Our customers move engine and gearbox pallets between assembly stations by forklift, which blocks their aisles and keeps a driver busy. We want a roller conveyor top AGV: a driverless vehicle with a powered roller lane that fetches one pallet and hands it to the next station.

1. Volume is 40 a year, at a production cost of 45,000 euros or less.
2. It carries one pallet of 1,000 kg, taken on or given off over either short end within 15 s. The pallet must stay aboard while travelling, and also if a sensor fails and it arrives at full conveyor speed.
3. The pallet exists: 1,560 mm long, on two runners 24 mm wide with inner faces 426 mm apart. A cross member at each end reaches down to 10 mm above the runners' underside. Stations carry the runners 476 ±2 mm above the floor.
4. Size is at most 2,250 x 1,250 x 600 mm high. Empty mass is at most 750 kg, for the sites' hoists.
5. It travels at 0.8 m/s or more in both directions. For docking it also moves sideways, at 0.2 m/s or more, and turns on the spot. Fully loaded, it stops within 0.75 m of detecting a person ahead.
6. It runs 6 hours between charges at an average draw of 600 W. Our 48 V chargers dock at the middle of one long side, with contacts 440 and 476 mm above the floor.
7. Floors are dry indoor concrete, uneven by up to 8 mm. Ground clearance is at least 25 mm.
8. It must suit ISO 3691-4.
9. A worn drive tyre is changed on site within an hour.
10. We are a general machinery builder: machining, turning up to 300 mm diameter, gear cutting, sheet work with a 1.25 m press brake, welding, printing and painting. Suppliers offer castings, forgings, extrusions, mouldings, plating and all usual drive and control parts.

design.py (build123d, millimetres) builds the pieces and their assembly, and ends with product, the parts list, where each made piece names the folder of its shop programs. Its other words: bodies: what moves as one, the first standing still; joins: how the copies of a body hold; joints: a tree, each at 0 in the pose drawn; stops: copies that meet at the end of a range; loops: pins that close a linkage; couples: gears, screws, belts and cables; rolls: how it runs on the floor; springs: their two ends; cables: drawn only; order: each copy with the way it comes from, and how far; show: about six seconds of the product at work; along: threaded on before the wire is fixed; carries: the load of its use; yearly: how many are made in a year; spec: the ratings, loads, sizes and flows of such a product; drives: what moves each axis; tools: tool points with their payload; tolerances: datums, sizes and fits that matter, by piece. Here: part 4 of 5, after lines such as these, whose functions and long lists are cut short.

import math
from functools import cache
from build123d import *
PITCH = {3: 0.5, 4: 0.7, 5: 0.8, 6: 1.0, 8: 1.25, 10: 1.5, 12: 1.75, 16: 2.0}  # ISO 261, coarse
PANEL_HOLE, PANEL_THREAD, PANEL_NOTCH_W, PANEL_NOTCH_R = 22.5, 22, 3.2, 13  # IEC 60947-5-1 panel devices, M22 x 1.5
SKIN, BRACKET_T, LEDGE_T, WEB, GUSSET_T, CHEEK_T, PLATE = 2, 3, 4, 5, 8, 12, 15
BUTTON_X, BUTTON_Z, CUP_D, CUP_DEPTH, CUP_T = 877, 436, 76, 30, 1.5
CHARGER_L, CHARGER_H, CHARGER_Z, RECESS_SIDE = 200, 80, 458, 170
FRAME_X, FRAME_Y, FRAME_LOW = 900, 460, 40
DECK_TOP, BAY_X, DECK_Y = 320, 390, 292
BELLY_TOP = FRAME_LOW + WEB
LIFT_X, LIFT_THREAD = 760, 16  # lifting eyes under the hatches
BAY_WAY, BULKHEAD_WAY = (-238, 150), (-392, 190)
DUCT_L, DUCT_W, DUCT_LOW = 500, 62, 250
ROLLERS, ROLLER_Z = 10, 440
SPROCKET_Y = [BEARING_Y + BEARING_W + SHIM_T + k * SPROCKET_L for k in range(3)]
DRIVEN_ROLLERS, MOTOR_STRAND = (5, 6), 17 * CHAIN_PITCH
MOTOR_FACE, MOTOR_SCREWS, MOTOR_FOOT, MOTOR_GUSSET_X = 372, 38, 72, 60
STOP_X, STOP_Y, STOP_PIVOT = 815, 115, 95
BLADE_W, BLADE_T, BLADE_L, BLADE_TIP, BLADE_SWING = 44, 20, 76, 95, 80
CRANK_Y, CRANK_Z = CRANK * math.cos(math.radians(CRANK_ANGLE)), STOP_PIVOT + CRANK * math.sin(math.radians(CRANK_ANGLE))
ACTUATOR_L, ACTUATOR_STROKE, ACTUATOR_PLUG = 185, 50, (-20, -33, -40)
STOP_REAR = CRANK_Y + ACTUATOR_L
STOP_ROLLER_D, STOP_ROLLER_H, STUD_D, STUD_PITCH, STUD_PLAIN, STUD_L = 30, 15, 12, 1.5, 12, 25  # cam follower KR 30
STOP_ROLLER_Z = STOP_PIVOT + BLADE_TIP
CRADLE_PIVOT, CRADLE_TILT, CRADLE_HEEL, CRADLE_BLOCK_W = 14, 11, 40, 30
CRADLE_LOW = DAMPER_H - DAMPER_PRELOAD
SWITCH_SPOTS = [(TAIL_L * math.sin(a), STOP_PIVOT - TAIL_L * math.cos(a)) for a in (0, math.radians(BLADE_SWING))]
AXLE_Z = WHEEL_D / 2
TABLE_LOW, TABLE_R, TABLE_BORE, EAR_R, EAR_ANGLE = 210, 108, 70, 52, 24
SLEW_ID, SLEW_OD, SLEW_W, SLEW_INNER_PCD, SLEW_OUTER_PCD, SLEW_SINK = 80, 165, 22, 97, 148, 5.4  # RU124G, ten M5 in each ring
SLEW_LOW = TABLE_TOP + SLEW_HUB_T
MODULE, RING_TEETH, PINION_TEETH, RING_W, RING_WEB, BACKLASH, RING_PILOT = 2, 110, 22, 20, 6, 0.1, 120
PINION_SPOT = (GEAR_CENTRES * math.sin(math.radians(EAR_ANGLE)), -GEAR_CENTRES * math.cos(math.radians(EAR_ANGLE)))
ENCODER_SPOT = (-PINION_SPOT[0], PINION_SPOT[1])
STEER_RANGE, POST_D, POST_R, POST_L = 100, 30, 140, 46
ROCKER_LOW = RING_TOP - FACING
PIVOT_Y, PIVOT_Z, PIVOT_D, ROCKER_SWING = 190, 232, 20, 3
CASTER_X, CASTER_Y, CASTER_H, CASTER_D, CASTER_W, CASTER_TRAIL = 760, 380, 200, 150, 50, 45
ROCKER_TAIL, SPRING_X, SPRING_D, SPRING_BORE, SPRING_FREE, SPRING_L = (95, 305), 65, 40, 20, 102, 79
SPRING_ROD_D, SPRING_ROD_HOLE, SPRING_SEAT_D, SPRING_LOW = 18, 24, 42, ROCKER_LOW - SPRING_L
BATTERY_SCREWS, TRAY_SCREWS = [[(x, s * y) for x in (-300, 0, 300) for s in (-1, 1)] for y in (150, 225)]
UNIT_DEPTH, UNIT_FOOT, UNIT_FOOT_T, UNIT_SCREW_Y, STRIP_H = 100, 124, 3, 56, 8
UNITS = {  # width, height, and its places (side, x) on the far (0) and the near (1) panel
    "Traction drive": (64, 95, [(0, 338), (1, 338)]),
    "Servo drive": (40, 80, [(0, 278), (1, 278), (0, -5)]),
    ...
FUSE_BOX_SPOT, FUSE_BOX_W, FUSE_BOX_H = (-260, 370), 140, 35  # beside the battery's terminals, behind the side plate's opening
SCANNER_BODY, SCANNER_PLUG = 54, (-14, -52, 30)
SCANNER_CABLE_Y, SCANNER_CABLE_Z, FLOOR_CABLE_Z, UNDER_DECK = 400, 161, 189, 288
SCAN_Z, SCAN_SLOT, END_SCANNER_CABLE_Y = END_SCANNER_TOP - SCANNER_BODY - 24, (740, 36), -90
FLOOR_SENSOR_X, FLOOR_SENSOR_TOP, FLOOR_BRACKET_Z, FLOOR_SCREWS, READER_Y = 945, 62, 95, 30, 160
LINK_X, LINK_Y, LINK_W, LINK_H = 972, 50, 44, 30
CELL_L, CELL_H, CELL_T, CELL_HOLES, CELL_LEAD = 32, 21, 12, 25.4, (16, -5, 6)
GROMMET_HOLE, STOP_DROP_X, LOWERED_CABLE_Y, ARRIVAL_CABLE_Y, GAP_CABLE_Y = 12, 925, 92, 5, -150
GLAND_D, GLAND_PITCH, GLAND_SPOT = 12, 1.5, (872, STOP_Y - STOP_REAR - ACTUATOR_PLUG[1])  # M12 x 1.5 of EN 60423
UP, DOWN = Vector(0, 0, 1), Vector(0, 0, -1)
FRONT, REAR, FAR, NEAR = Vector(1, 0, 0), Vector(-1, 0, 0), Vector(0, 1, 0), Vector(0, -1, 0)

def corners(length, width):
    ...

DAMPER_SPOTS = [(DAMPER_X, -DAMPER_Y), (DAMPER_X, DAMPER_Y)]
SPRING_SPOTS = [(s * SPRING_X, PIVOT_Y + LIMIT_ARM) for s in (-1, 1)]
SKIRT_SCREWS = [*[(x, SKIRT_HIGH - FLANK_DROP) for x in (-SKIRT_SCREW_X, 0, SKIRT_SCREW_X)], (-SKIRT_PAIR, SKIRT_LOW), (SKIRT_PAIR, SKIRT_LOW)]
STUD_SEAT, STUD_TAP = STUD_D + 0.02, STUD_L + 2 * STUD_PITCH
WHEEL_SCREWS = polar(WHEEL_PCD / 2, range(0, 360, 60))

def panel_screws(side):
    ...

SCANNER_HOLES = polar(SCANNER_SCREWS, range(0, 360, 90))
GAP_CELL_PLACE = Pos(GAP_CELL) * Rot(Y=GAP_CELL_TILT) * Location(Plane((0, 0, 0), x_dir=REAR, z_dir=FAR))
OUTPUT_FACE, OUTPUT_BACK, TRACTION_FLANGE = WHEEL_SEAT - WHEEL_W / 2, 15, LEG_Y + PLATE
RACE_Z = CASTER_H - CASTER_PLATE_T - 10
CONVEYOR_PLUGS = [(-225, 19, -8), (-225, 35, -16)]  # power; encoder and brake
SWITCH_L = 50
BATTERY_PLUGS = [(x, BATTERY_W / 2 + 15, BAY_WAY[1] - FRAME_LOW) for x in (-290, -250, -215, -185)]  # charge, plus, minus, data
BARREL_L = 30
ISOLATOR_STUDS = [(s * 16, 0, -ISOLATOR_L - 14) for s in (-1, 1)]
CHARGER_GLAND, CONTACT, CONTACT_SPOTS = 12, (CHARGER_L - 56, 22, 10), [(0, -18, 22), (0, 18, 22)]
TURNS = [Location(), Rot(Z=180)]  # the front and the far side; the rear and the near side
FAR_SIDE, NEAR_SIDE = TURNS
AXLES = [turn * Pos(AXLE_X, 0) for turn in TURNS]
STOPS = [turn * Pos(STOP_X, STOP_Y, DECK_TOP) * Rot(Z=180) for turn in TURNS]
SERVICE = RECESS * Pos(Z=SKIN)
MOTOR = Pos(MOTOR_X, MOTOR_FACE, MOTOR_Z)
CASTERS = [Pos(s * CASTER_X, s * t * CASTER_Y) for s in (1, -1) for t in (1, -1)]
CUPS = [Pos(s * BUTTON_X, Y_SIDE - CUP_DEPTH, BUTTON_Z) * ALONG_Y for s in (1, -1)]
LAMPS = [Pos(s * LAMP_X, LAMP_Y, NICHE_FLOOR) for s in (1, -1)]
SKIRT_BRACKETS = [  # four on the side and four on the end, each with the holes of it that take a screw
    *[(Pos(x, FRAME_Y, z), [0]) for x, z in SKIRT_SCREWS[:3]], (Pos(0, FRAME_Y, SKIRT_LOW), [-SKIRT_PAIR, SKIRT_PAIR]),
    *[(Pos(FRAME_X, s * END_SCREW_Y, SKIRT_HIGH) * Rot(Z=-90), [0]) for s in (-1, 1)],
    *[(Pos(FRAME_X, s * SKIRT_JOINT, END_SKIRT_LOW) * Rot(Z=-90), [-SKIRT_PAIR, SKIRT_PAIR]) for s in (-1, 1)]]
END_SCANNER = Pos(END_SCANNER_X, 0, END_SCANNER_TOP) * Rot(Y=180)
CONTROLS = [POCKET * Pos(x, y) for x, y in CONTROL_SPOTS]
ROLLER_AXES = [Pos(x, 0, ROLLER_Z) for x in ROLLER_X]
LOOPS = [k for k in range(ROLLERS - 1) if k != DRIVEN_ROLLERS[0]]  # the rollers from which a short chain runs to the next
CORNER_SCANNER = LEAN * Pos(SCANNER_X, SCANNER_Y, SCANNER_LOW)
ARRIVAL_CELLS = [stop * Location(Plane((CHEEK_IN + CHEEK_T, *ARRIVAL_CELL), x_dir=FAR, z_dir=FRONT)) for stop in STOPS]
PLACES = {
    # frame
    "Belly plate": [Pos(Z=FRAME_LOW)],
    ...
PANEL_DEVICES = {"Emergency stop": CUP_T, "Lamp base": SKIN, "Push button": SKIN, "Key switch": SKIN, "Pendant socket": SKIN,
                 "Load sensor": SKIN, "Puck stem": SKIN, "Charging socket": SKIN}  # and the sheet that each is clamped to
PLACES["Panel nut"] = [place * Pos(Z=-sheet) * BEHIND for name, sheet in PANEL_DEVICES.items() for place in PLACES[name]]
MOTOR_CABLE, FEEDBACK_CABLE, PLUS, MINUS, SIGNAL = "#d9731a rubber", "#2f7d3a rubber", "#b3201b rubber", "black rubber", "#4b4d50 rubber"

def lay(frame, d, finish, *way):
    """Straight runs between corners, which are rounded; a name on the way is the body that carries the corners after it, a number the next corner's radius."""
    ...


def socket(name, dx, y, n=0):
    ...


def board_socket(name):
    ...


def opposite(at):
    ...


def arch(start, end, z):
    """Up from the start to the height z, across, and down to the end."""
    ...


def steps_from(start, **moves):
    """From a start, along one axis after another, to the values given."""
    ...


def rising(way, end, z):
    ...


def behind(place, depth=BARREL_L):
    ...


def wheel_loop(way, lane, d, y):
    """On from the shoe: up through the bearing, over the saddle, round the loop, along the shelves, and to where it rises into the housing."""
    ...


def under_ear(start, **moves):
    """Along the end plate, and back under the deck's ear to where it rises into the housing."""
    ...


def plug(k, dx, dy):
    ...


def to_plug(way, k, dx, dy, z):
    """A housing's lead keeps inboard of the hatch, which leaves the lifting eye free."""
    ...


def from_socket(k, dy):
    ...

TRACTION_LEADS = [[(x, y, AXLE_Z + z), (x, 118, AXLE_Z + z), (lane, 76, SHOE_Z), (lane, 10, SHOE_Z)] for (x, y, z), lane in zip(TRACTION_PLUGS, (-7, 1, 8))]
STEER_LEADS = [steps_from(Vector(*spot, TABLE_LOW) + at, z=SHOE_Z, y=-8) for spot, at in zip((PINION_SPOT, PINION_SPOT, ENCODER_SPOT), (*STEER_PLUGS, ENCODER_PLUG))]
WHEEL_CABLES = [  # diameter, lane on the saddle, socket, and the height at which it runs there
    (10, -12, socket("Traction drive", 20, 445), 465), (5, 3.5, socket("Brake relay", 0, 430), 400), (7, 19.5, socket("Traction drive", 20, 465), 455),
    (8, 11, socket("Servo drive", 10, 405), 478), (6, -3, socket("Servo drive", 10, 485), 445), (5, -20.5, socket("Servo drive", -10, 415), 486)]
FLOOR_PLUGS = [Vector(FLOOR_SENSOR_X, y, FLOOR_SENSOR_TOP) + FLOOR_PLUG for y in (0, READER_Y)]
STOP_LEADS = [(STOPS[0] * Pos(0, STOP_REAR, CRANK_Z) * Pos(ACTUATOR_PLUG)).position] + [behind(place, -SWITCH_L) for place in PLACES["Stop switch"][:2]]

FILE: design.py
ARRIVAL_LEAD, GAP_LEAD, SCANNER_LEAD = [(place * Pos(at)).position for place, at in ((ARRIVAL_CELLS[0], CELL_LEAD), (GAP_CELL_PLACE, CELL_LEAD), (CORNER_SCANNER, SCANNER_PLUG))]
LOWER_LANE = UNDER_DECK - 10
for side, end in zip(TURNS, ("front", "rear")):
    for way, (d, lane, target, z) in zip(TRACTION_LEADS + STEER_LEADS, WHEEL_CABLES):
        lay(side, d, MINUS, f"{end} steering", *rising(wheel_loop([Vector(at) for at in way], lane, d, min(target.Y, FRAME_Y - 15)), target, z))
    lay(side, 5, MINUS, *arch(socket("Traction drive", 0, 487), socket("Brake relay", 0, 487), 448))
    lay(side, 4, SIGNAL, *arch(socket("Brake relay", 0, 455), socket("Terminal block", 15, 455), 490))
    lay(side, 8, MINUS, *arch(socket("Traction drive", 0, 415), socket("Servo drive", 0, 425), 455))
    lay(side, 5, SIGNAL, *arch(socket("Traction drive", -10, 415), socket("Servo drive", 10, 425), 445))
    lay(side, 5, SIGNAL, *arch(socket("Servo drive", 0, 405), socket("Terminal block", -5, 415), 450))
    lay(side, 6, MINUS, *arch(board_socket("supply"), socket("Terminal block", 15, 445), 425))
    lay(side, 7, SIGNAL, *arch(board_socket("control"), socket("Terminal block", 5, 465), 400))
    lay(side, 6, MINUS, f"{end} actuator", STOP_LEADS[0], "chassis", *rising(under_ear(STOP_LEADS[0], x=GLAND_SPOT[0], z=LOWER_LANE, y=423)[1:], board_socket("actuator"), 445))
    lay(side, 4, FEEDBACK_CABLE, f"{end} cradle", STOP_LEADS[1], "chassis", *rising(under_ear(STOP_LEADS[1], x=STOP_DROP_X, z=UNDER_DECK, x2=877, y=445)[1:], board_socket("raised"), 455))
    lay(side, 4, FEEDBACK_CABLE, f"{end} cradle", STOP_LEADS[2], "chassis", (STOP_DROP_X, STOP_LEADS[2].Y, STOP_LEADS[2].Z),
        *rising(under_ear((STOP_DROP_X, LOWERED_CABLE_Y, DECK_TOP + 20), z=UNDER_DECK, x=870, y=439), board_socket("lowered"), 440))
    lay(side, 5, SIGNAL, *rising(under_ear((LINK_X - LINK_W / 2, LINK_Y, UNDER_DECK), x=863, y=433), board_socket("link"), 435))
    lay(side, 4, SIGNAL, f"{end} cradle", ARRIVAL_LEAD, "chassis",
        *rising(under_ear(ARRIVAL_LEAD, y=ARRIVAL_CABLE_Y, z=DECK_TOP + 6, x=STOP_DROP_X, z2=UNDER_DECK, x2=856, y2=427)[1:], socket("Terminal block", 15, 435), 496))
    lay(side, 4, SIGNAL, GAP_LEAD, GAP_LEAD + (-6, 0, 2), *rising(under_ear((FRAME_X + 9, GAP_CABLE_Y, UNDER_DECK), x=849, y=421), socket("Terminal block", 15, 415), 496))
    lay(side, 5, SIGNAL, *rising(under_ear(FLOOR_PLUGS[0], z=FLOOR_CABLE_Z, x=860, y=431, z2=LOWER_LANE), board_socket("guide"), 445))
    lay(side, 6, SIGNAL, SCANNER_LEAD, *rising(under_ear((SCANNER_LEAD.X, SCANNER_CABLE_Y, SCANNER_CABLE_Z), x=872, y=447, z=LOWER_LANE), socket("Terminal block", 15, 405), 460))
    lay(side, 6, SIGNAL, *rising(under_ear((END_SCANNER * Pos(SCANNER_PLUG)).position, y=END_SCANNER_CABLE_Y, x=872, z=FLOOR_CABLE_Z + 13, y2=439, z2=LOWER_LANE), socket("Terminal block", 15, 425), 460))
    for k, s in enumerate((1, -1)):
        lay(side, 4, SIGNAL, *to_plug(steps_from(behind(LAMPS[k]), z=385, y=425, z2=440), k, 6 * s, 6, 440))
        lay(side, 5, SIGNAL, *to_plug(steps_from(behind(CUPS[k]), y=435), k, 6 * s, -6, BUTTON_Z))
    lay(side, 4, SIGNAL, *rising(from_socket(0, 8), board_socket("front lamp"), 440))
    lay(side, 4, SIGNAL, *rising(from_socket(1, -10), board_socket("rear lamp"), 415))
    lay(side, 8, SIGNAL, *rising(from_socket(0, -6), socket("Terminal block", -15, 475), 460))
    lay(side, 6, SIGNAL, *rising(from_socket(1, 6), socket("Terminal block", -15, 485), 420))

BATTERY_LEADS = [Vector(at) + (0, 0, FRAME_LOW) for at in BATTERY_PLUGS]
CONVEYOR_LEADS = [(MOTOR * Pos(at)).position for at in CONVEYOR_PLUGS]
ISOLATOR_IN, ISOLATOR_OUT = [(PLACES["Isolator"][0] * Pos(stud)).position for stud in ISOLATOR_STUDS]
CHARGER_LEAD, INLET_LEAD, RADIO_LEAD = behind(SERVICE, CHARGER_GLAND), behind(PLACES["Charging socket"][0]), behind(PLACES["Radio puck"][0])
CONTROL_LEADS = [opposite(behind(place)) for place in CONTROLS]
TRUNK_X, TRUNK_Z, BAY_Z = 443, DUCT_LOW + 9, BAY_WAY[1]
CHARGE_CORE_D = 8
CHARGE_CORES = [(PLUS, CHARGE_CORE_D / 2), (MINUS, -CHARGE_CORE_D / 2)]  # two single cores, side by side


def fuse_box(x, y):
    return Vector(x, y, BELLY_TOP + FUSE_BOX_H + STRIP_H)


def to_panel(way, end, y):
    """Up into the housing, along it, and into the back of the service panel."""
    return rising(way, (end.X, y, end.Z), end.Z) + [end]


def trunk(start, end, turn, lanes):
    """Down from the far housing, across under the deck, and up into the near one."""
    return arch(start, turn, lanes[0]) + arch((turn[0], -turn[1], turn[2]), opposite(end), lanes[1])


for pole, apart in CHARGE_CORES:
    lay(FAR_SIDE, CHARGE_CORE_D, pole, *steps_from(BATTERY_LEADS[0] + (apart, 0, 0), y=345), fuse_box(BATTERY_LEADS[0].X + apart, 345))
    lay(FAR_SIDE, CHARGE_CORE_D, pole, *to_panel(steps_from(fuse_box(-315, 373 + apart), z=BAY_Z, x=-620), CHARGER_LEAD - (apart, 0, 0), 375 + apart))
lay(FAR_SIDE, 10, PLUS, *steps_from(BATTERY_LEADS[1], y=335), fuse_box(BATTERY_LEADS[1].X, 335))
lay(FAR_SIDE, 12, MINUS, *to_panel(steps_from(fuse_box(-240, 372), z=BAY_Z + 35, x=-535), INLET_LEAD, 372))
lay(FAR_SIDE, 10, PLUS, *to_panel(steps_from(fuse_box(-270, 388), z=BAY_Z, x=-590), ISOLATOR_IN, 400))
lay(FAR_SIDE, 10, PLUS, *steps_from(ISOLATOR_OUT, y=418, x=-520, z=CHARGER_Z - 95), *steps_from((-430, 418, CHARGER_Z - 95), z=440, x=-315), socket("Contactor", -15, 418, 1))
lay(FAR_SIDE, 10, PLUS, *arch(socket("Contactor", -5, 445, 1), socket("Contactor", 15, 445), 435))
lay(FAR_SIDE, 10, PLUS, *arch(socket("Contactor", 5, 425), socket("Distribution block", 5, 405), 433))
lay(FAR_SIDE, 6, PLUS, *arch(socket("Precharge unit", 0, 465), socket("Contactor", -10, 465), 420))
lay(FAR_SIDE, 4, SIGNAL, *arch(socket("Precharge unit", 0, 405), socket("Terminal block", -5, 405), 442))
lay(FAR_SIDE, 10, MINUS, *rising(steps_from(BATTERY_LEADS[2], y=400, x=-560), socket("Distribution block", -15, 425), 416))
lay(FAR_SIDE, 12, MINUS, *arch(socket("Distribution block", -5, 465), socket("Traction drive", 0, 475), 469))
lay(FAR_SIDE, 12, MINUS, *trunk(socket("Distribution block", 5, 445), socket("Traction drive", 10, 475, 1), (-TRUNK_X, 435, TRUNK_Z), (424, 469)))
lay(FAR_SIDE, 12, SIGNAL, *trunk(socket("Terminal block", -5, 465), socket("Terminal block", -5, 405, 1), (TRUNK_X, 420, TRUNK_Z), (445, 445)))
lay(FAR_SIDE, 8, MINUS, *arch(socket("Distribution block", -15, 475), socket("Servo drive", -10, 485, 2), 445))
lay(FAR_SIDE, 8, MOTOR_CABLE, *rising(steps_from(CONVEYOR_LEADS[0], x=-490), socket("Servo drive", 0, 405, 2), 440))
lay(FAR_SIDE, 6, FEEDBACK_CABLE, *rising(steps_from(CONVEYOR_LEADS[1], x=-470), socket("Servo drive", 10, 415, 2), 435))
lay(FAR_SIDE, 5, SIGNAL, *arch(socket("Servo drive", -10, 445, 2), socket("Terminal block", -15, 405), 470))
lay(FAR_SIDE, 6, PLUS, *arch(socket("Contactor", 15, 405, 1), socket("Distribution block", 15, 415), 420))
lay(FAR_SIDE, 6, MINUS, *arch(socket("Distribution block", 5, 435), socket("Converter", 0, 405), 405))
lay(FAR_SIDE, 8, MINUS, *arch(socket("Converter", 30, 435), socket("Terminal block", 5, 425), 445))
lay(FAR_SIDE, 4, SIGNAL, *arch(socket("Converter", 30, 455), socket("Terminal block", -15, 455), 438))
lay(FAR_SIDE, 5, SIGNAL, *arch(socket("Contactor", -15, 485), socket("Terminal block", 5, 485), 423))
lay(FAR_SIDE, 5, SIGNAL, *arch(socket("Contactor", -15, 475, 1), socket("Terminal block", 5, 475), 420))
lay(FAR_SIDE, 5, SIGNAL, *rising(steps_from(BATTERY_LEADS[3], y=411, x=-540), socket("Terminal block", 5, 435), 420))
lay(FAR_SIDE, 4, SIGNAL, *rising(steps_from(fuse_box(-220, 414), z=BAY_Z + 15, x=-505), socket("Terminal block", -5, 445), 426))
lay(FAR_SIDE, 4, SIGNAL, *rising(under_ear(FLOOR_PLUGS[1], z=FLOOR_CABLE_Z, x=880, y=421, z2=LOWER_LANE - 10), socket("Terminal block", 15, 475), 450))
for sensor, k, dx, dy, z in zip(PLACES["Load sensor"], (1, 0, 0), (6, -6, -6), (0, 6, -6), (480, 475, 480)):
    lay(FAR_SIDE, 4, SIGNAL, *to_plug(steps_from(behind(sensor), z=z), k, dx, dy, z))
lay(FAR_SIDE, 5, SIGNAL, RADIO_LEAD, *trunk(RADIO_LEAD + (0, -85), socket("Vehicle controller", -40, 485), (TRUNK_X + 9, 380, TRUNK_Z + 9), (CHARGER_Z, 455)))
lay(FAR_SIDE, 5, FEEDBACK_CABLE, *trunk(socket("Traction drive", -20, 405), socket("Safety controller", -30, 405), (TRUNK_X + 9, 390, TRUNK_Z + 3), (450, 440)))
lay(FAR_SIDE, 5, FEEDBACK_CABLE, *trunk(socket("Servo drive", -10, 405), socket("Safety controller", -30, 425), (TRUNK_X + 9, 400, TRUNK_Z - 3), (460, 440)))
lay(FAR_SIDE, 5, MINUS, *trunk(socket("Brake relay", 0, 410), socket("Brake relay", 0, 410, 1), (TRUNK_X - 3, 370, TRUNK_Z + 7.5), (395, 498)))
lay(NEAR_SIDE, 5, FEEDBACK_CABLE, *arch(socket("Traction drive", -20, 405, 1), socket("Safety controller", 30, 405), 456))
lay(NEAR_SIDE, 5, FEEDBACK_CABLE, *arch(socket("Servo drive", -10, 445, 1), socket("Safety controller", 30, 445), 440))
lay(NEAR_SIDE, 10, SIGNAL, *arch(socket("Vehicle controller", 10, 435), socket("Terminal block", 15, 485, 1), 425))
lay(NEAR_SIDE, 10, SIGNAL, *arch(socket("Safety controller", 10, 435), socket("Terminal block", -15, 425, 1), 460))
lay(NEAR_SIDE, 5, SIGNAL, *arch(socket("Safety controller", 10, 455), socket("Vehicle controller", 10, 475), 445))
lay(NEAR_SIDE, 5, MINUS, *rising(from_socket(0, -14), socket("Brake relay", 0, 475, 1), 400))
lay(NEAR_SIDE, 6, SIGNAL, *rising(from_socket(0, 14), socket("Vehicle controller", 10, 485), 450))
for at, d, dx, dy, y, z in zip(CONTROL_LEADS, (6, 4, 4, 4), (-10, -10, -3, -3), (-6, 6, -10, 10), (470, 490, 475, 495), (480, 480, 488, 488)):
    lay(NEAR_SIDE, d, SIGNAL, *rising(steps_from(at, y=y), plug(0, dx, dy), z))


# ================================================================ pieces
ORANGE, BLACK, ZINC, BRIGHT, GREY = "#f4470a paint", "black paint", "zinc steel", "aluminium", "#8b8d8a paint"
S235, S355, DC01, GALVANISED = "mild steel S235", "structural steel S355", "steel DC01", "galvanised steel DX51D"
MADE = [
    (S235, ORANGE, ["Belly plate", "Bay wall", "Bay rib", "Bulkhead", "Side plate", "End plate", "Frame caster post", "Caster pad",
                    "Skirt bracket", "Cable duct", "Loop shelf", "End skirt", "Housing foot", "Housing ledge", "Guard ledge", "Battery tray"]),
    (S355, ORANGE, ["Deck plate", "Skirt ledge"]),
    (DC01, ORANGE, ["Side skirt", "End cover", "Far wall", "Near wall", "Far top", "Near top", "Inner wall",
                    "Lamp niche", "Lamp shelf", "Control pocket", "Charging recess", "Service panel", "Hatch"]),
    (DC01, "#5a100b paint", ["Button cup"]),
    (DC01, BLACK, ["Groove liner", "Chain guard", "Gear guard"]),
    (S355, "#3a3b3c paint", ["Stop base", "Stop cheek", "Cradle eye", "Stop blade", "Stop hub", "Rocker", "Turntable", "Wheel leg", "Leg gusset"]),
    (S235, "#3a3b3c paint", ["Motor bracket", "Motor gusset", "Rocker eye", "Stop lug", "Cradle block"]),
    (S235, ZINC, ["Cross rod", "End cap", "Steering stop", "Motor plate", "Pivot lug", "Spring rod", "Spring seat", "Photocell bracket"]),
    (S355, ZINC, ["Roller tube"]),
    ("steel C45", ZINC, ["Roller hub", "Bearing housing", "Wheel hub", "Slew hub", "Clevis pin"]),
    ("steel C45", "blackened steel", ["Sprocket", "Encoder pinion"]),
    ("alloy steel 42CrMo4", "blackened steel", ["Chain journal", "Idle journal", "Stop pin", "Cradle pin", "Rocker pin",
                                                "Ring gear", "Steering pinion"]),  # bought quenched and tempered
    ("aluminium 6061-T6", BRIGHT, ["Rail"]),
    ("aluminium 5052-H32", BRIGHT, ["Scanner bracket", "End scanner bracket", "Sensor bracket"]),
    (GALVANISED, ZINC, ["Power panel", "Control panel"]),
    ("phosphor bronze", "bronze", ["Rocker bush"]),
    ("PETG", "black plastic", ["Cable shoe", "Cable saddle"]),
    ("FR4", "green", ["Interface board"]),
]
STANDARD = {
    "ISO7380 M5x8": ["Liner screw", "Guard screw"],
    "ISO7380 M5x10": ["End cover screw", "Hatch screw", "Gear guard screw", "Service screw"],
    "ISO7380 M5x16": ["Shoe screw"],
    "ISO7380 M6x16": ["Tray screw", "Skirt screw"],
    "ISO7380 M8x16": ["End screw, thread lock", "Battery screw", "Damper screw"],
    "ISO7380 M8x20": ["Motor screw"],  # low heads, since the chain runs over them
    "ISO10642 M10x35": ["Spring rod screw"],
    "ISO4762 M3x6": ["Board screw"],
    "ISO4762 M3x16": ["Arrival cell screw", "Gap cell screw"],
    "ISO4762 M4x8": ["Unit screw", "Fuse box screw"],
    "ISO4762 M5x8": ["Sensor bracket screw", "Photocell bracket screw"],
    "ISO4762 M5x10": ["Scanner bracket screw", "End bracket screw"],
    "ISO4762 M5x12": ["Scanner screw", "End scanner screw", "Sensor screw", "Socket screw", "Isolator screw"],
    "ISO4762 M5x16": ["Charging screw"],
    "ISO4762 M5x20": ["Steering motor screw", "Encoder screw"],
    "ISO4762 M5x30": ["Inner ring screw", "Outer ring screw"],
    "ISO4762 M5x35": ["Saddle screw"],
    "ISO4762 M5x40": ["Link screw"],
    "ISO4762 M6x12": ["Panel screw"],
    "ISO4762 M6x16": ["Flange screw"],
    "ISO4762 M6x20": ["Motor foot screw"],
    "ISO4762 M8x16": ["Housing screw"],
    "ISO4762 M8x20": ["Tension screw"],
    "ISO4762 M8x25": ["Traction screw"],
    "ISO4762 M8x30": ["Wheel screw, thread lock"],
    "ISO4762 M10x20": ["Caster screw"],
    "ISO4762 M10x25": ["Cradle screw"],
    "ISO4762 M10x30": ["Steering stop screw"],
    "ISO4762 M10x40": ["Rod screw", "Rail screw", "Spring seat screw"],
    "ISO4762 M10x110": ["Lug screw"],
    "ISO4026 M5x8": ["Pinion set screw"],
    "ISO4026 M8x16": ["Pin set screw, thread lock", "Hub set screw"],
    "ISO4017 M12x35": ["Limit screw"],
    "ISO4035 M12": ["Limit nut"],
    "ISO4035 M12x1": ["Switch nut"],
    "ISO7089 M6": ["Panel washer"],
    "ISO7089 M8": ["Housing washer", "Tension washer"],
    "ISO7089 M10": ["Rail washer"],
    "DIN6799 12": ["Stop pin clip", "Cradle pin clip"],
    "DIN6799 6": ["Clevis pin clip"],
    "GLAND M12": ["Cable gland"],
    "CLINCH M4": ["Panel clinch nut"],
    "CLINCH M5": ["Clinch nut", "Recess clinch nut", "Service clinch nut"],
    "CLINCH M6": ["Skirt clinch nut", "Belly clinch nut"],
    "STANDOFF M3x10": ["Board standoff"],
}


def bought(what, finish, material, grams, threads=()):
    return {"bought": what, "finish": finish, "material": material, "grams": grams, **({"threads": list(threads)} if threads else {})}


def tapped(d, way, depth, points):
    return [{"male": False, "d": d, "pitch": PITCH[d], "from": list(p), "to": list(Vector(p) + way * depth)} for p in points]


BARREL = [{"male": True, "d": PANEL_THREAD, "pitch": 1.5, "from": [0, 0, 0], "to": [0, 0, -BARREL_L]}]
TRACTION = "wheel gearmotor 85 N m: servo motor 48 V 1000 W 3000 rpm with safety encoder SIL 2, planetary gearbox 30:1, brake 120 N m at the output"
STEERING = "steering gearmotor 23 N m, peak 69: servo motor 48 V 200 W 3000 rpm with encoder, planetary gearbox 40:1, keyed shaft 20"
CONVEYING = "conveyor gearmotor 43 N m: brushless motor 48 V 400 W 3000 rpm with Hall encoder, right-angle gearbox 40:1, brake 50 N m at the output"
ACTUATOR = "linear actuator 24 V 45 W, 500 N, 35 mm/s, stroke 50, self-locking, with end switches and potentiometer"
SLEWING, ENCODER = "crossed roller bearing RU124G, 80 x 165 x 22, sealed", "multi-turn absolute safety encoder SIL 2, 58 mm with square flange, 24 V, CANopen Safety"
CASTER, E_STOP = "swivel caster 150 x 50, crowned polyurethane tread 75 Shore D, 700 kg", "emergency stop button 40 mm, 22 mm panel, 2 NC, 24 V"
BEARING, TRACK_ROLLER = "deep groove ball bearing 6204-2RS C3, 20 x 47 x 14", "stud cam follower KR 30 PP, 30 x 14, stud M12 x 1.5, crowned, sealed, thread lock"
STOP_BUSH, CONNECTOR = "wrapped plain bush ISO 3547 16 x 18 x 20, bronze with PTFE", "keyed circular connector, 24 poles, 24 V 4 A"
LAMP, SCANNER = "signal lamp 48 mm with buzzer, LED 24 V 2 W", "safety laser scanner 270 deg, 24 V 6 W"
CHARGER, RADIO = "charging contact block, 2 poles, 60 V 60 A", "WLAN client with antenna, 24 V 2 W"
PHOTOCELL = "photocell 24 V with background suppression, range 300, 32 x 21 x 12, IP67"
UNITS_BOUGHT = {
    "Traction gearmotor": bought(TRACTION, "#2b2d30 paint", "steel", 7400),
    "Traction output": bought(TRACTION, "steel", "steel", 1100, tapped(8, FAR, 18, [(x, OUTPUT_FACE, z) for x, z in WHEEL_SCREWS])),
    "Steering gearmotor": bought(STEERING, "#2b2d30 paint", "steel", 2700),
    "Steering output": bought(STEERING, "steel", "steel", 190),
    "Steering encoder": bought(ENCODER, BRIGHT, "aluminium", 420),
    "Encoder shaft": bought(ENCODER, "steel", "steel", 40),
    "Slewing inner ring": bought(SLEWING, "steel", "steel", 1100),
    "Slewing outer ring": bought(SLEWING, "steel", "steel", 1500),
    "Tyre": bought("press-on polyurethane tyre 200 x 70 on a steel band of 160", "#b8862b rubber", "polyurethane", 1800),
    "Caster plate": bought(CASTER, ZINC, "steel", 1700),
    "Caster fork": bought(CASTER, ZINC, "steel", 1700),
    "Caster wheel": bought(CASTER, "#b8862b rubber", "polyurethane", 1900),
    "Rocker spring": bought(f"die spring ISO 10243, {SPRING_D} x {SPRING_BORE} x {SPRING_FREE} free, medium load, 81 N/mm", "#2456a6 paint", "spring steel", 290),
    "Lifting eye": bought("lifting eye bolt DIN 580 M16, 700 kg", ZINC, "steel", 280, [{"male": True, "d": LIFT_THREAD, "pitch": PITCH[LIFT_THREAD], "from": [0, 0, 0], "to": [0, 0, -27]}]),
    "Rail shim": bought("peelable shim washer 11 x 25 x 1", "steel", "stainless steel", 3),
    "Skirt shim": bought("peelable shim washer 7 x 20 x 3, self-adhesive", BRIGHT, "aluminium", 2),
    "Bearing inner ring": bought(BEARING, "steel", "steel", 35),
    "Bearing outer ring": bought(BEARING, "steel", "steel", 70),
    "Conveyor gearmotor": bought(CONVEYING, "#2b2d30 paint", "aluminium", 5200, tapped(8, FAR, 18, [(x, 0, z) for x, z in corners(2 * MOTOR_SCREWS, 2 * MOTOR_SCREWS)])),
    "Conveyor output": bought(CONVEYING, "steel", "steel", 280, tapped(8, FAR, 18, [(0, SPROCKET_Y[1] - MOTOR_FACE + 0.5, 0)])),
    "Chain": bought("roller chain 08B-1, pitch 12.7, 46 links with joining link", "blackened steel", "steel", 400),
    "Motor chain": bought("roller chain 08B-1, pitch 12.7, 64 links with joining link", "blackened steel", "steel", 560),
    "Key": bought("parallel key DIN 6885 A 6 x 6 x 45", "steel", "steel", 12),
    "Support washer": bought("support washer DIN 988 20 x 28 x 2", "steel", "steel", 5),
    "Stop bush": bought(STOP_BUSH, "bronze", "bronze", 8),
    "Cradle bush": bought(STOP_BUSH, "bronze", "bronze", 8),
    "Stop damper": bought("elastomer profile damper 40 x 35 free, stroke 16, 82 J", "black rubber", "TPE", 25),
    "Stop roller stud": bought(TRACK_ROLLER, "steel", "hardened steel", 40,
                               [{"male": True, "d": STUD_D, "pitch": STUD_PITCH, "from": [0, 0, -STUD_PLAIN], "to": [0, 0, -STUD_L]}]),
    "Stop roller": bought(TRACK_ROLLER, "blackened steel", "hardened steel", 50),
    "Stop actuator": bought(ACTUATOR, BRIGHT, "aluminium", 850),
    "Actuator rod": bought(ACTUATOR, "chrome", "steel", 150),
    "Stop switch": bought("inductive proximity switch M12 x 1, 24 V, 4 mm", "chrome", "brass", 30, [{"male": True, "d": 12, "pitch": 1, "from": [0, 0, 0], "to": [0, 0, SWITCH_L]}]),
    "Battery": bought("lithium iron phosphate battery 48 V 100 Ah with BMS, protection, thermistor and charge switch", GREY, "steel", 65000,
                      tapped(8, UP, 14, [(x, y, 0) for x, y in BATTERY_SCREWS])),
    "Traction drive": bought("servo drive 48 V 30 A, peak 80 A, with STO and brake output", "#30343a paint", "aluminium", 900),
    "Servo drive": bought("servo drive 48 V 12 A, peak 36 A, with STO and brake output", "#30343a paint", "aluminium", 450),
    "Terminal block": bought("terminal block, 40 ways, 24 V 10 A, with electronic fuses 2 A and 4 A that the controller resets", "grey plastic", "PA6", 250),
    "Converter": bought("DC-DC converter 48 V to 24 V 300 W, with remote on/off input", BRIGHT, "aluminium", 800),
    "Distribution block": bought("distribution block, 2 poles, 48 V 125 A, with branch fuses 40 A, 40 A and 15 A, and a separate way with 10 A", "#2456a6 plastic", "PA6", 350),
    "Contactor": bought("DC contactor 48 V 150 A, coil 24 V with diode, mirror contact", "black plastic", "PA6", 450),
    "Fuse box": bought("battery fuse box 58 V: fuses 100 A, 80 A and 40 A, charge contactor 100 A with coil 24 V", "black plastic", "PA6", 800),
    "Precharge unit": bought("precharge unit 48 V: relay with coil 24 V, resistor 22 Ohm 50 W", BRIGHT, "aluminium", 200),
    "Brake relay": bought("brake release relay, coil 24 V with diode, 3 changeover contacts 8 A", "grey plastic", "PA6", 120),
    "Housing socket": bought(f"{CONNECTOR}, socket in a surface housing", "#4a5560 paint", "zinc", 110),
    "Housing plug": bought(f"{CONNECTOR}, push-pull plug", "black plastic", "PA6", 45),
    "Vehicle controller": bought("vehicle controller (PLC) 24 V 12 W with CAN, Ethernet and gyroscope", "#4a5560 paint", "aluminium", 1000),
    "Safety controller": bought("safety controller 24 V 8 W, two channels, with speed and angle monitor for four axes", "#e8c21a plastic", "PC", 500),
    "Safety scanner": bought(SCANNER, "#e8c21a paint", "aluminium", 650, tapped(5, UP, 10, [(x, y, 0) for x, y in SCANNER_HOLES])),
    "Scanner window": bought(SCANNER, "black plastic", "PC", 150),
    "End scanner": bought(SCANNER, "#e8c21a paint", "aluminium", 650, tapped(5, UP, 10, [(x, y, 0) for x, y in SCANNER_HOLES])),
    "End scanner window": bought(SCANNER, "black plastic", "PC", 150),
    "Guide sensor": bought("magnetic guide sensor 24 V, 16 points", "black plastic", "ABS", 250, tapped(5, DOWN, 10, [(0, s * FLOOR_SCREWS, 0) for s in (-1, 1)])),
    "Tag reader": bought("RFID floor tag reader 24 V", "black plastic", "ABS", 280, tapped(5, DOWN, 10, [(0, s * FLOOR_SCREWS, 0) for s in (-1, 1)])),
    "Cable grommet": bought("rubber grommet for a hole of 12 in plate of 5, cables 4 to 6", "black rubber", "rubber", 1),
    "Edge trim": bought("edge trim for plate of 5, cut to 385", "black rubber", "rubber", 20),
    "Optical link": bought("optical data link 24 V", "black plastic", "PC", 90),
    "Emergency stop": bought(E_STOP, "black plastic", "PA6", 35, BARREL),
    "Emergency stop button": bought(E_STOP, "#a81c22 plastic", "PC", 15),
    "Lamp base": bought(LAMP, "#f08a80 plastic", "PC", 40, BARREL),
    "Lamp lens": bought(LAMP, "#ffe0e0 plastic", "PC", 50),
    "Push button": bought("push button 22 mm, 24 V", "#3a1512 plastic", "PA6", 25, BARREL),
    "Key switch": bought("key switch 22 mm, 24 V", "black plastic", "PA6", 45, BARREL),
    "Pendant socket": bought("panel socket 22 mm, 8 poles, 24 V, for the hand pendant", "black plastic", "PA6", 25, BARREL),
    "Load sensor": bought("flush photocell 24 V, M22", "black plastic", "PC", 35, BARREL),
    "Arrival photocell": bought(PHOTOCELL, "black plastic", "ABS", 20),
    "Gap photocell": bought(PHOTOCELL, "black plastic", "ABS", 20),
    "Isolator": bought("battery isolator switch 48 V 150 A, flange mounted, M10 studs", "#c0281e plastic", "PA6", 320),
    "Puck stem": bought(RADIO, "black plastic", "PC", 30, BARREL),
    "Radio puck": bought(RADIO, "black plastic", "PC", 60),
    "Charging block": bought(CHARGER, "black plastic", "PA6", 450),
    "Charging contact": bought(CHARGER, "copper", "copper", 110),
    "Charging socket": bought("panel socket 22 mm, 2 shrouded poles, 60 V 30 A, with cap, for a hand charger", "black plastic", "PA6", 35, BARREL),
    "Panel nut": bought("panel nut M22 x 1.5", "black plastic", "PA6", 3, [{"male": False, "d": PANEL_THREAD, "pitch": 1.5, "from": [0, 0, 0], "to": [0, 0, 6]}]),
}
PIECES = {
    **{name: {"folder": name.lower().replace(" ", "_"), "material": material, "finish": finish} for material, finish, names in MADE for name in names},
    **{name: {"bought": size} for size, names in STANDARD.items() for name in names},
    **UNITS_BOUGHT,
}
PIECES["Cradle pin"]["folder"] = "stop_pin"
PIECES["Stop cheek"]["threads"] = [{"male": False, "d": 12, "pitch": 1, "from": [0, y, z], "to": [CHEEK_T, y, z]} for y, z in SWITCH_SPOTS]
PIECES["Stop blade"]["threads"] = [{"male": False, "d": STUD_D, "pitch": STUD_PITCH, "from": [0, 0, BLADE_TIP - STUD_PLAIN], "to": [0, 0, BLADE_TIP - STUD_TAP]}]
PIECES["Deck plate"]["threads"] = [{"male": False, "d": GLAND_D, "pitch": GLAND_PITCH, "from": [*GLAND_SPOT, 0], "to": [*GLAND_SPOT, PLATE]}]
for name in ("Skirt screw", "End cover screw", "Hatch screw", "Service screw", "Flange screw", "Rod screw"):
    PIECES[name]["finish"] = ZINC
for name in PIECES:
    if name.endswith(" screw") and name != "Limit screw":  # the vehicle shakes; thread lock would crack the cases of PC and ABS
        PIECES[name]["bought"] += " nylon patch" if name in ("Unit screw", "Fuse box screw", "Link screw", "Sensor screw", "Isolator screw", "Shoe screw", "Saddle screw",
                                                             "Damper screw", "Arrival cell screw", "Gap cell screw") else " thread lock"


# ================================================================ bodies, joins and joints
def every(*names):
    return [f"{name}-{k + 1}" for name in names for k in range(len(PLACES[name]))]


def share(k, n, *names):
    """The k-th of n equal shares of these pieces' copies."""
    return [copy for name in names for copy in every(name)[k * len(PLACES[name]) // n:(k + 1) * len(PLACES[name]) // n]]


def half(k, *names):
    return share(k, 2, *names)


def roller_ends(k, *names):
    return [f"{name}-{k + 1 + n}" for name in names for n in (0, ROLLERS)]


def hub_screws(k):
    return [screw for end in (k, k + ROLLERS) for screw in share(end, 2 * ROLLERS, "Hub set screw")]


def of_panel(k, name):
    return every(name)[len(panel_screws(0)):] if k else every(name)[:len(panel_screws(0))]


def brackets_with_nuts(k):
    nuts = iter(half(k, "Skirt clinch nut"))
    return [(bracket, [next(nuts) for _ in used]) for bracket, (_, used) in zip(half(k, "Skirt bracket"), SKIRT_BRACKETS)]


def point(place, *at):
    return list((place * Pos(*at)).position)


ENDS, SIDES = ("front", "rear"), ("Far", "Near")
MOTOR_SPROCKET, MOTOR_CAP, MOTOR_END_SCREW = [every(name)[-1] for name in ("Sprocket", "End cap", "End screw, thread lock")]
bodies, joins, joints, couples, stops, loops, drives, springs = {"chassis": []}, [], [], [], [], [], [], []


def join(how, ones, others):
    joins.extend([a, b, how] for a in ones for b in others)


def hinge(name, base, copies, at, axis, **more):
    bodies[name] = copies
    joints.append({"name": name, "type": "hinge", "on": base, "moves": name, "at": at, "axis": list(axis), **more})

for k, end in enumerate(ENDS):
    s, n, axle, stop = (1, -1)[k], k + 1, AXLES[k], STOPS[k]
    wall, top = [f"{SIDES[k]} wall-1"], [f"{SIDES[k]} top-1"]
    # frame, rocker, turntable and stop: MAG fillet welds
    join("weld", ["Belly plate-1"], half(k, "Bay wall", "Bulkhead", "Side plate"))
    join("weld", half(k, "Bulkhead"), half(k, "Cable duct", "Loop shelf"))
    join("weld", half(k, "Bay wall"), half(k, "Bay rib") + every("Bulkhead"))
    join("weld", half(k, "Side plate"), every("Bulkhead", "End plate", "Deck plate") + half(k, "Skirt bracket")[:4])
    join("weld", half(k, "End plate"), half(k, "Skirt bracket")[4:])
    join("weld", half(k, "Deck plate"), half(k, "Bulkhead", "End plate", "Frame caster post"))
    joins += [[post, pad, "weld"] for post, pad in zip(half(k, "Frame caster post"), half(k, "Caster pad"))]
    join("weld", half(k, "Rocker"), half(k, "Rocker eye"))
    join("weld", half(k, "Turntable"), half(k, "Wheel leg", "Leg gusset"))
    join("weld", half(k, "Wheel leg"), half(k, "Leg gusset"))
    join("weld", half(k, "Stop base"), half(k, "Stop cheek", "Stop lug", "Cradle eye"))
    join("weld", half(k, "Stop blade"), half(k, "Stop hub"))
    # skirt and housing: short TIG stitches, ground flush, so that the long sheets don't bow; listed as whole seams
    join("weld", half(k, "Side skirt"), half(k, "Skirt ledge"))
    join("weld", wall, top + half(k, "Inner wall", "Housing ledge", "Housing foot", "Lamp niche", "Lamp shelf", "Button cup") + [("Charging recess-1", "Control pocket-1")[k]])
    join("weld", half(k, "Inner wall"), top + half(k, "Housing foot"))
    join("weld", top, half(k, "Lamp niche") + ["Charging recess-1"] * (k == 0))
    joins += [[niche, shelf, "weld"] for niche, shelf in zip(half(k, "Lamp niche"), half(k, "Lamp shelf"))]
    join("press", top, half(k, "Clinch nut"))
    join("press", [("Power panel-1", "Control panel-1")[k]], half(k, "Board standoff") + of_panel(k, "Panel clinch nut"))
    joins += [[bracket, nut, "press"] for bracket, nuts in brackets_with_nuts(k) for nut in nuts]
    join("press", half(k, "Stop hub"), half(k, "Stop bush"))
    join("press", half(k, "Cradle block"), half(k, "Cradle bush"))
    join("snap", half(k, "End plate"), half(k, "Cable grommet"))
    joins += [[plug_in, base, "press"] for plug_in, base in zip(half(k, "Housing plug"), half(k, "Housing socket"))]
    join("press", half(k, "Wheel hub"), half(k, "Tyre"))
    joins += [[eye, bush, "press"] for eye, bush in zip(half(k, "Rocker eye"), half(k, "Rocker bush"))]
    joins += [[pin, clip, "snap"] for pin, clip in zip(half(k, "Stop pin", "Cradle pin", "Clevis pin"), half(k, "Stop pin clip", "Cradle pin clip", "Clevis pin clip"))]

    hinge(f"{end} rocker", "chassis", half(k, "Rocker", "Rocker eye", "Rocker bush", "Limit screw", "Limit nut", "Steering stop", "Steering stop screw",
                                           "Gear guard", "Gear guard screw", "Ring gear", "Slewing outer ring", "Outer ring screw"),
          point(axle, 0, PIVOT_Y, PIVOT_Z), FRONT * s, range=[-ROCKER_SWING, ROCKER_SWING], holds_by="load")
    stops += [{"joint": f"{end} rocker", "at": way * ROCKER_SWING, "between": [screw, f"Deck plate-{n}"]} for way, screw in zip((-1, 1), half(k, "Limit screw"))]
    hinge(f"{end} steering", f"{end} rocker", half(k, "Slewing inner ring", "Inner ring screw", "Slew hub", "Turntable", "Wheel leg", "Leg gusset", "Traction gearmotor",
                                                   "Traction screw", "Steering gearmotor", "Steering motor screw", "Steering encoder", "Encoder screw", "Cable shoe", "Shoe screw",
                                                   "Cable saddle", "Saddle screw"),
          point(axle, 0, 0, SLEW_LOW + SLEW_W / 2), UP, range=[-STEER_RANGE, STEER_RANGE])
    hinge(f"{end} wheel", f"{end} steering", half(k, "Traction output", "Wheel hub", "Tyre", "Wheel screw, thread lock"), point(axle, 0, 0, AXLE_Z), FAR)
    for (name, shaft, spot), screw in zip((("Steering pinion", "Steering output", PINION_SPOT), ("Encoder pinion", "Encoder shaft", ENCODER_SPOT)), half(k, "Pinion set screw")):
        hinge(f"{end} {name.lower()}", f"{end} steering", half(k, name, shaft) + [screw], point(axle, *spot, TABLE_LOW), UP)
        couples.append({"follows": f"{end} {name.lower()}", "drive": f"{end} steering", "ratio": RING_TEETH / PINION_TEETH, "between": [f"{name}-{n}", f"Ring gear-{n}"], "planet": True})
    springs += [{"copy": spring, "from": ["chassis", point(axle, *spot, SPRING_LOW)], "to": [f"{end} rocker", point(axle, *spot, ROCKER_LOW)]}
                for spring, spot in zip(half(k, "Rocker spring"), SPRING_SPOTS)]

    hinge(f"{end} cradle", "chassis", half(k, "Stop base", "Cradle eye", "Cradle pin", "Cradle pin clip", "Stop cheek", "Stop lug", "Stop pin", "Stop pin clip", "Stop switch", "Switch nut",
                                           "Arrival photocell", "Arrival cell screw")
          + share(2 * k + 1, 4, "Clevis pin", "Clevis pin clip"), point(stop, 0, 0, CRADLE_PIVOT), FAR * s, range=[0, CRADLE_TILT], holds_by="load")
    stops += [{"joint": f"{end} cradle", "at": at, "between": [half(k, "Cradle eye")[0], f"Deck plate-{n}"]} for at in (0, CRADLE_TILT)]
    springs += [{"copy": damper, "from": ["chassis", point(stop, *spot, 0)], "to": [f"{end} cradle", point(stop, *spot, CRADLE_LOW)]}
                for damper, spot in zip(half(k, "Stop damper"), DAMPER_SPOTS)]  # they are preloaded, and set the cradle back on its heel
    hinge(f"{end} blade", f"{end} cradle", half(k, "Stop blade", "Stop hub", "Stop bush", "Stop roller stud"), point(stop, 0, 0, STOP_PIVOT), REAR * s)
    hinge(f"{end} stop roller", f"{end} blade", half(k, "Stop roller"), point(stop, 0, 0, STOP_ROLLER_Z + STOP_ROLLER_H / 2), UP)
    hinge(f"{end} actuator", f"{end} cradle", half(k, "Stop actuator"), point(stop, 0, STOP_REAR, CRANK_Z), REAR * s)
    bodies[f"{end} stop"] = half(k, "Actuator rod") + share(2 * k, 4, "Clevis pin", "Clevis pin clip")
    joints.append({"name": f"{end} stop", "type": "slide", "on": f"{end} actuator", "moves": f"{end} stop", "at": point(stop, 0, STOP_REAR - 100, CRANK_Z),
                   "axis": list(FAR * s), "range": [0, ACTUATOR_STROKE]})
    loops.append({"between": [f"{end} stop", f"{end} blade"], "at": point(stop, 0, CRANK_Y, CRANK_Z), "axis": list(FRONT)})
    drives += [
        {"joint": f"{end} wheel", "by": half(k, "Traction gearmotor", "Traction output"), "rated": 85, "peak": 200, "speed": 575, "brake": True},
        {"joint": f"{end} steering", "by": half(k, "Steering gearmotor", "Steering output"), "rated": 100, "peak": 300, "speed": 45, "brake": False},
        {"joint": f"{end} stop", "by": half(k, "Stop actuator", "Actuator rod"), "rated": 500, "peak": 750, "speed": 35, "brake": True},  # its screw locks itself
    ]
for n, caster in enumerate(CASTERS, 1):
    hinge(f"caster {n}", "chassis", [f"Caster fork-{n}"], point(caster, 0, 0, RACE_Z), UP)
    hinge(f"caster wheel {n}", f"caster {n}", [f"Caster wheel-{n}"], point(caster, -CASTER_TRAIL, 0, CASTER_D / 2), FAR)
join("press", ["Charging recess-1"], every("Recess clinch nut"))
join("press", ["Service panel-1"], every("Service clinch nut"))
join("press", ["Belly plate-1"], every("Belly clinch nut"))
join("weld", ["Motor bracket-1"], every("Motor gusset"))
join("weld", ["Inner wall-1"], ["Guard ledge-1"])
join("press", ["Charging block-1"], every("Charging contact"))  # parts of one bought unit
joins += [[body, head, "press"] for body, head in zip(every("Emergency stop"), every("Emergency stop button"))]  # the head slides and latches in its unit

hinge("conveyor", "chassis", ["Conveyor output-1", MOTOR_SPROCKET, MOTOR_CAP, MOTOR_END_SCREW], point(MOTOR, 0, 0, 0), FAR)
drives.append({"joint": "conveyor", "by": ["Conveyor gearmotor-1", "Conveyor output-1"], "rated": 43, "peak": 90, "speed": 450, "brake": True})
couples += [{"follows": f"roller {k + 1}", "drive": "conveyor", "between": [roller_ends(k, "Sprocket")[1], MOTOR_SPROCKET], "belt": "Motor chain-1"} for k in DRIVEN_ROLLERS]
for k in range(ROLLERS):
    tube, journals = f"Roller tube-{k + 1}", [f"Chain journal-{k + 1}", f"Idle journal-{k + 1}"]
    hinge(f"roller {k + 1}", "chassis", [tube, *journals, f"Key-{k + 1}", f"Support washer-{k + 1}"]
          + hub_screws(k) + roller_ends(k, "Roller hub", "Bearing inner ring", "Sprocket", "End cap", "End screw, thread lock"), point(ROLLER_AXES[k], 0, 0, 0), FAR)
    join("press", [tube], journals)
    joins += [[journal_end, inner, "press"] for journal_end, inner in zip(journals, roller_ends(k, "Bearing inner ring"))]
for k in [*range(DRIVEN_ROLLERS[0] - 1, -1, -1), *range(DRIVEN_ROLLERS[1] + 1, ROLLERS)]:
    driver = k + 1 if k < DRIVEN_ROLLERS[0] else k - 1
    loop = min(k, driver)
    couples.append({"follows": f"roller {k + 1}", "drive": f"roller {driver + 1}", "belt": f"Chain-{LOOPS.index(loop) + 1}",
                    "between": [roller_ends(r, "Sprocket")[loop % 2] for r in (k, driver)]})


# ================================================================ order of assembly
def put(copies, way=None, travel=60):
    return {"put": copies, **({"from": list(way), "travel": travel} if way else {})}


def group(name, steps, way, travel):
    return [{"group": name, "steps": steps}, put([f"@{name}"], way, travel)]


def screwed_in(copy):
    """A set screw, from the way that its socket looks."""
    name, n = copy.rsplit("-", 1)
    return put([copy], Plane(PLACES[name][int(n) - 1]).z_dir, 20)


def nuts_of(*devices):
    return [f"Panel nut-{every(*PANEL_DEVICES).index(device) + 1}" for device in devices]


def frame_steps():
    steps = [put(["Belly plate-1"]), put(every("Belly clinch nut")[:len(TRAY_SCREWS)], UP, 20), put(every("Belly clinch nut")[len(TRAY_SCREWS):], DOWN, 20)]
    steps += [put(every("Bay wall"), UP), put(every("Bay rib"), UP, 300), put(every("Bulkhead"), UP, 300)]
    steps += [put(half(k, "Side plate"), FAR * s) for k, s in enumerate((1, -1))] + [put(every("End plate"), UP, 300)]
    for k, s in enumerate((1, -1)):
        deck = [put(half(k, "Deck plate"))]
        for n in (2 * k + 1, 2 * k + 2):
            deck += group(f"caster post {n}", [put([f"Caster pad-{n}"]), put([f"Frame caster post-{n}"], UP)], DOWN, 60)
        steps += [put(half(k, "Cable duct"), FRONT * s), put(half(k, "Loop shelf"), UP), *group(f"{ENDS[k]} deck", deck, UP, 150),
                  put(half(k, "Skirt bracket")[:4], FAR * s), put(half(k, "Skirt bracket")[4:], FRONT * s)]
    for k, s in enumerate((1, -1)):  # pressed in with a hand squeezer, once the brackets are drilled and the frame is coated
        nuts = half(k, "Skirt clinch nut")
        steps += [put(nuts[:len(SKIRT_SCREWS)], NEAR * s, 20), put(nuts[len(SKIRT_SCREWS):], REAR * s, 20)]
    return steps + [put(every("Lifting eye"), UP)]


def running_gear_steps(k, s):
    end = ENDS[k]
    unit = [put(half(k, "Turntable")), put(half(k, "Wheel leg"), DOWN), put(half(k, "Leg gusset"), FAR * s),
            {"put": half(k, "Cable shoe"), "path": [list(NEAR * s * 20), list(DOWN * 30)]}, put(half(k, "Shoe screw"), DOWN),
            put(half(k, "Traction gearmotor", "Traction output"), FAR * s, 100), put(half(k, "Traction screw"), FAR * s, 200), put(half(k, "Slew hub"), UP)]
    rocker = [put(half(k, "Rocker")), put(half(k, "Rocker eye"), DOWN),
              *[put([bush], FRONT * s * way) for bush, way in zip(half(k, "Rocker bush"), (1, -1))],
              put(half(k, "Limit nut"), UP), put(half(k, "Limit screw"), UP), put(half(k, "Steering stop"), DOWN), put(half(k, "Steering stop screw"), UP),
              put(half(k, "Ring gear"), DOWN), put(half(k, "Slewing inner ring", "Slewing outer ring"), DOWN), put(half(k, "Outer ring screw"), DOWN)]
    unit += [*group(f"{end} rocker plate", rocker, UP, 80), put(half(k, "Inner ring screw"), UP), put(half(k, "Cable saddle"), UP), put(half(k, "Saddle screw"), UP),
             put(half(k, "Gear guard"), UP), put(half(k, "Gear guard screw"), UP)]
    unit += [{"group": f"{end} tyred wheel", "steps": [put(half(k, "Wheel hub")), put(half(k, "Tyre"), NEAR * s, 80)]},
             {"put": [f"@{end} tyred wheel"], "path": [list(NEAR * s * 46), list(DOWN * 220)]}, put(half(k, "Wheel screw, thread lock"), NEAR * s, 230)]
    for (case, shaft, gear, screws), screw in zip((("Steering gearmotor", "Steering output", "Steering pinion", "Steering motor screw"),
                                                   ("Steering encoder", "Encoder shaft", "Encoder pinion", "Encoder screw")), half(k, "Pinion set screw")):
        unit += [*group(f"{end} {case.lower()} with pinion", [put(half(k, case, shaft)), put(half(k, gear), UP), screwed_in(screw)], DOWN, 60), put(half(k, screws), DOWN, 170)]
    for lug, pin, screw, way in zip(half(k, "Pivot lug"), half(k, "Rocker pin"), half(k, "Pin set screw, thread lock"), (FRONT * s, REAR * s)):
        unit += group(f"{lug.lower()} with pin", [put([lug]), put([pin], way, 62), screwed_in(screw)], way, 40)
    return [put(half(k, "Spring rod"), DOWN), put(half(k, "Spring rod screw"), UP), *group(f"{end} drive unit", unit, DOWN, 320), put(half(k, "Lug screw"), DOWN, 120),
            put(half(k, "Rocker spring"), DOWN, 90), put(half(k, "Spring seat"), DOWN, 30), put(half(k, "Spring seat screw"), DOWN, 50),
            *[put(share(c, 4, "Caster plate", "Caster fork", "Caster wheel"), DOWN, 220) for c in (2 * k, 2 * k + 1)], put(half(k, "Caster screw"), DOWN, 30)]


def liner_steps(k, s):
    return [put(half(k, "Cable grommet"), FRONT * s, 30), put(half(k, "Groove liner")[:2], FAR * s, 120), put(half(k, "Liner screw")[:6], FAR * s),
            put(half(k, "Groove liner")[2:], FRONT * s, 120), put(half(k, "Liner screw")[6:], FRONT * s)]


def sensor_steps(k, s):
    up = Plane(PLACES["Safety scanner"][k]).z_dir
    scanner = [put(half(k, "Scanner bracket")), put(half(k, "Safety scanner", "Scanner window"), up), put(half(k, "Scanner screw"), -up)]
    cell = [put(half(k, "Photocell bracket")), put(half(k, "Gap photocell"), FAR * s), put(half(k, "Gap cell screw"), FAR * s)]
    steps = [*group(f"{ENDS[k]} scanner", scanner, FRONT * s, 120), put(half(k, "Scanner bracket screw"), FRONT * s),
             *group(f"{ENDS[k]} gap photocell", cell, FRONT * s, 120), put(half(k, "Photocell bracket screw"), FRONT * s),
             put(half(k, "Optical link"), DOWN), put(half(k, "Link screw"), DOWN)]
    for b, sensor in [(k, f"Guide sensor-{k + 1}")] + [(2, "Tag reader-1")] * (k == 0):
        unit = [put(share(b, 3, "Sensor bracket")), put([sensor], DOWN), put(share(b, 3, "Sensor screw"), UP)]
        steps += [*group(sensor.lower() + " on its bracket", unit, FRONT * s, 120), put(share(b, 3, "Sensor bracket screw"), FRONT * s)]
    low = [put(half(k, "End scanner bracket")), put(half(k, "End scanner", "End scanner window"), DOWN), put(half(k, "End scanner screw"), UP)]
    return steps + [*group(f"{ENDS[k]} end scanner", low, FRONT * s, 120), put(half(k, "End bracket screw"), FRONT * s, 110)]


def stop_steps(k, s):
    blade = [put(half(k, "Stop blade")), put(half(k, "Stop hub"), FRONT), *[put([bush], REAR * s * way) for bush, way in zip(half(k, "Stop bush"), (1, -1))],
             put(half(k, "Stop roller stud", "Stop roller"), UP, 30)]
    stop = [put(half(k, "Stop base")), put(half(k, "Cradle eye"), DOWN), put(half(k, "Stop cheek"), UP), put(half(k, "Stop lug"), UP), *group(f"{ENDS[k]} bushed blade", blade, UP, 120),
            put(half(k, "Stop pin"), REAR * s, 90), put(half(k, "Stop actuator", "Actuator rod"), UP, 140), put(half(k, "Clevis pin"), REAR * s)]
    stop += [put([clip], -Plane(place).x_dir, 20) for clip, place in zip(half(k, "Stop pin clip", "Clevis pin clip"), PLACES["Stop pin clip"][k:k + 1] + PLACES["Clevis pin clip"][2 * k:])]
    stop += [put(half(k, "Stop switch"), FRONT * s), put(half(k, "Switch nut"), FRONT * s), put(half(k, "Arrival photocell"), REAR * s), put(half(k, "Arrival cell screw"), REAR * s)]
    block_steps = [put(half(k, "Cradle block")), *[put([bush], NEAR * s * way, 25) for bush, way in zip(half(k, "Cradle bush"), (1, -1))]]
    return [put(half(k, "Cable gland"), UP), *group(f"{ENDS[k]} bushed cradle block", block_steps, UP, 60), put(half(k, "Cradle screw"), UP),
            put(half(k, "Stop damper"), UP), put(half(k, "Damper screw"), UP), *group(f"{ENDS[k]} load stop", stop, UP, 60),
            put(half(k, "Cradle pin"), NEAR * s, 90), put(half(k, "Cradle pin clip"), REAR * s, 50)]


def panel_steps(k):
    units = [f"{name}-{n + 1}" for name, (_, _, where) in UNITS.items() for n, (side, _) in enumerate(where) if side == k]
    panel = [put([("Power panel-1", "Control panel-1")[k]]), put(half(k, "Board standoff") + of_panel(k, "Panel clinch nut"), DOWN), put(units, UP),
             put(of_panel(k, "Unit screw"), UP, 120), put(half(k, "Interface board"), UP), put(half(k, "Board screw"), UP)]
    return [*group(f"{SIDES[k].lower()} panel", panel, UP, 60), put(half(k, "Panel washer"), UP), put(half(k, "Panel screw"), UP),
            put(half(k, "Housing socket"), UP), put(half(k, "Socket screw"), UP)]


def conveyor_steps():
    steps = [put(["Rail-1"]), put(every("Cross rod"), NEAR), put(half(0, "Rod screw"), FAR)]
    for k in range(ROLLERS):
        far_hub, near_hub = roller_ends(k, "Roller hub")
        roller = [put([f"Roller tube-{k + 1}"]), put([f"Chain journal-{k + 1}"], FAR, 80), put([f"Idle journal-{k + 1}"], NEAR, 80),
                  put([far_hub], FAR, 220), put([near_hub], NEAR, 160), *map(screwed_in, hub_screws(k)),
                  *[put([inner, outer], way, 90) for inner, outer, way in zip(roller_ends(k, "Bearing inner ring"), roller_ends(k, "Bearing outer ring"), (FAR, NEAR))]]
        steps += group(f"roller {k + 1} with bearings", roller, NEAR, 120)
    steps += [put(["Rail-2"], NEAR), put(half(1, "Rod screw"), NEAR)]
    for k, way in enumerate((FAR, NEAR)):
        steps += [put(half(k, "Bearing housing"), way, 100), put(half(k, "Flange screw"), way)]
    steps += [put(every("Support washer"), FAR, 80), put(every("Key"), FAR), put(every("Sprocket")[:ROLLERS], FAR, 80),
              put(every("Sprocket")[ROLLERS:2 * ROLLERS], FAR)]
    for k, way in enumerate((FAR, NEAR)):
        steps += [put(every(name)[k * ROLLERS:(k + 1) * ROLLERS], way) for name in ("End cap", "End screw, thread lock")]
    return steps


def housing_steps(k, s):
    out, inside = FAR * s, NEAR * s
    top = [put([f"{SIDES[k]} top-1"]), put(half(k, "Clinch nut"), DOWN, 20)]
    recess = [put(["Control pocket-1"], inside)] if k else group("recess with nuts", [put(["Charging recess-1"]), put(every("Recess clinch nut"), inside, 20)], inside, 60)
    steps = [put([f"{SIDES[k]} wall-1"]), put(half(k, "Lamp shelf"), UP, 100), put(half(k, "Lamp niche"), UP, 100), put(half(k, "Button cup"), inside),
             *recess, *group(f"{SIDES[k].lower()} top with nuts", top, UP, 60),
             put(half(k, "Housing foot"), DOWN, 120), put(half(k, "Housing ledge"), DOWN), put(half(k, "Inner wall"), inside, 80), *[put(["Guard ledge-1"], inside)] * (k == 0)]
    for c in (2 * k, 2 * k + 1):
        steps += [put(share(c, 4, "Emergency stop", "Emergency stop button"), out), put(nuts_of(f"Emergency stop-{c + 1}"), inside, 35),
                  put(share(c, 4, "Lamp base", "Lamp lens"), UP), put(nuts_of(f"Lamp base-{c + 1}"), DOWN, 35)]
    fittings = every("Push button", "Key switch", "Pendant socket") if k else every("Load sensor")
    steps += [put(fittings, out if k else UP), put(nuts_of(*fittings), inside if k else DOWN, 35)]
    return [*group(f"{SIDES[k].lower()} housing", steps, UP, 300), put(half(k, "Housing washer"), UP, 220), put(half(k, "Housing screw"), UP, 220),
            put(half(k, "Housing plug"), UP, 200), put(half(k, "Hatch"), UP), put(half(k, "Hatch screw"), UP)]


def service_steps():
    panel = [put(["Service panel-1"]), put(every("Service clinch nut"), NEAR, 20), put(["Isolator-1"], FAR, 70), put(every("Isolator screw"), FAR),
             put(every("Puck stem", "Radio puck"), FAR), put(["Charging socket-1"], FAR), put(nuts_of("Puck stem-1", "Charging socket-1"), NEAR, 35),
             put(every("Charging block", "Charging contact"), FAR), put(every("Charging screw"), FAR)]
    return [*group("fitted service panel", panel, FAR, 120), put(every("Service screw"), FAR)]
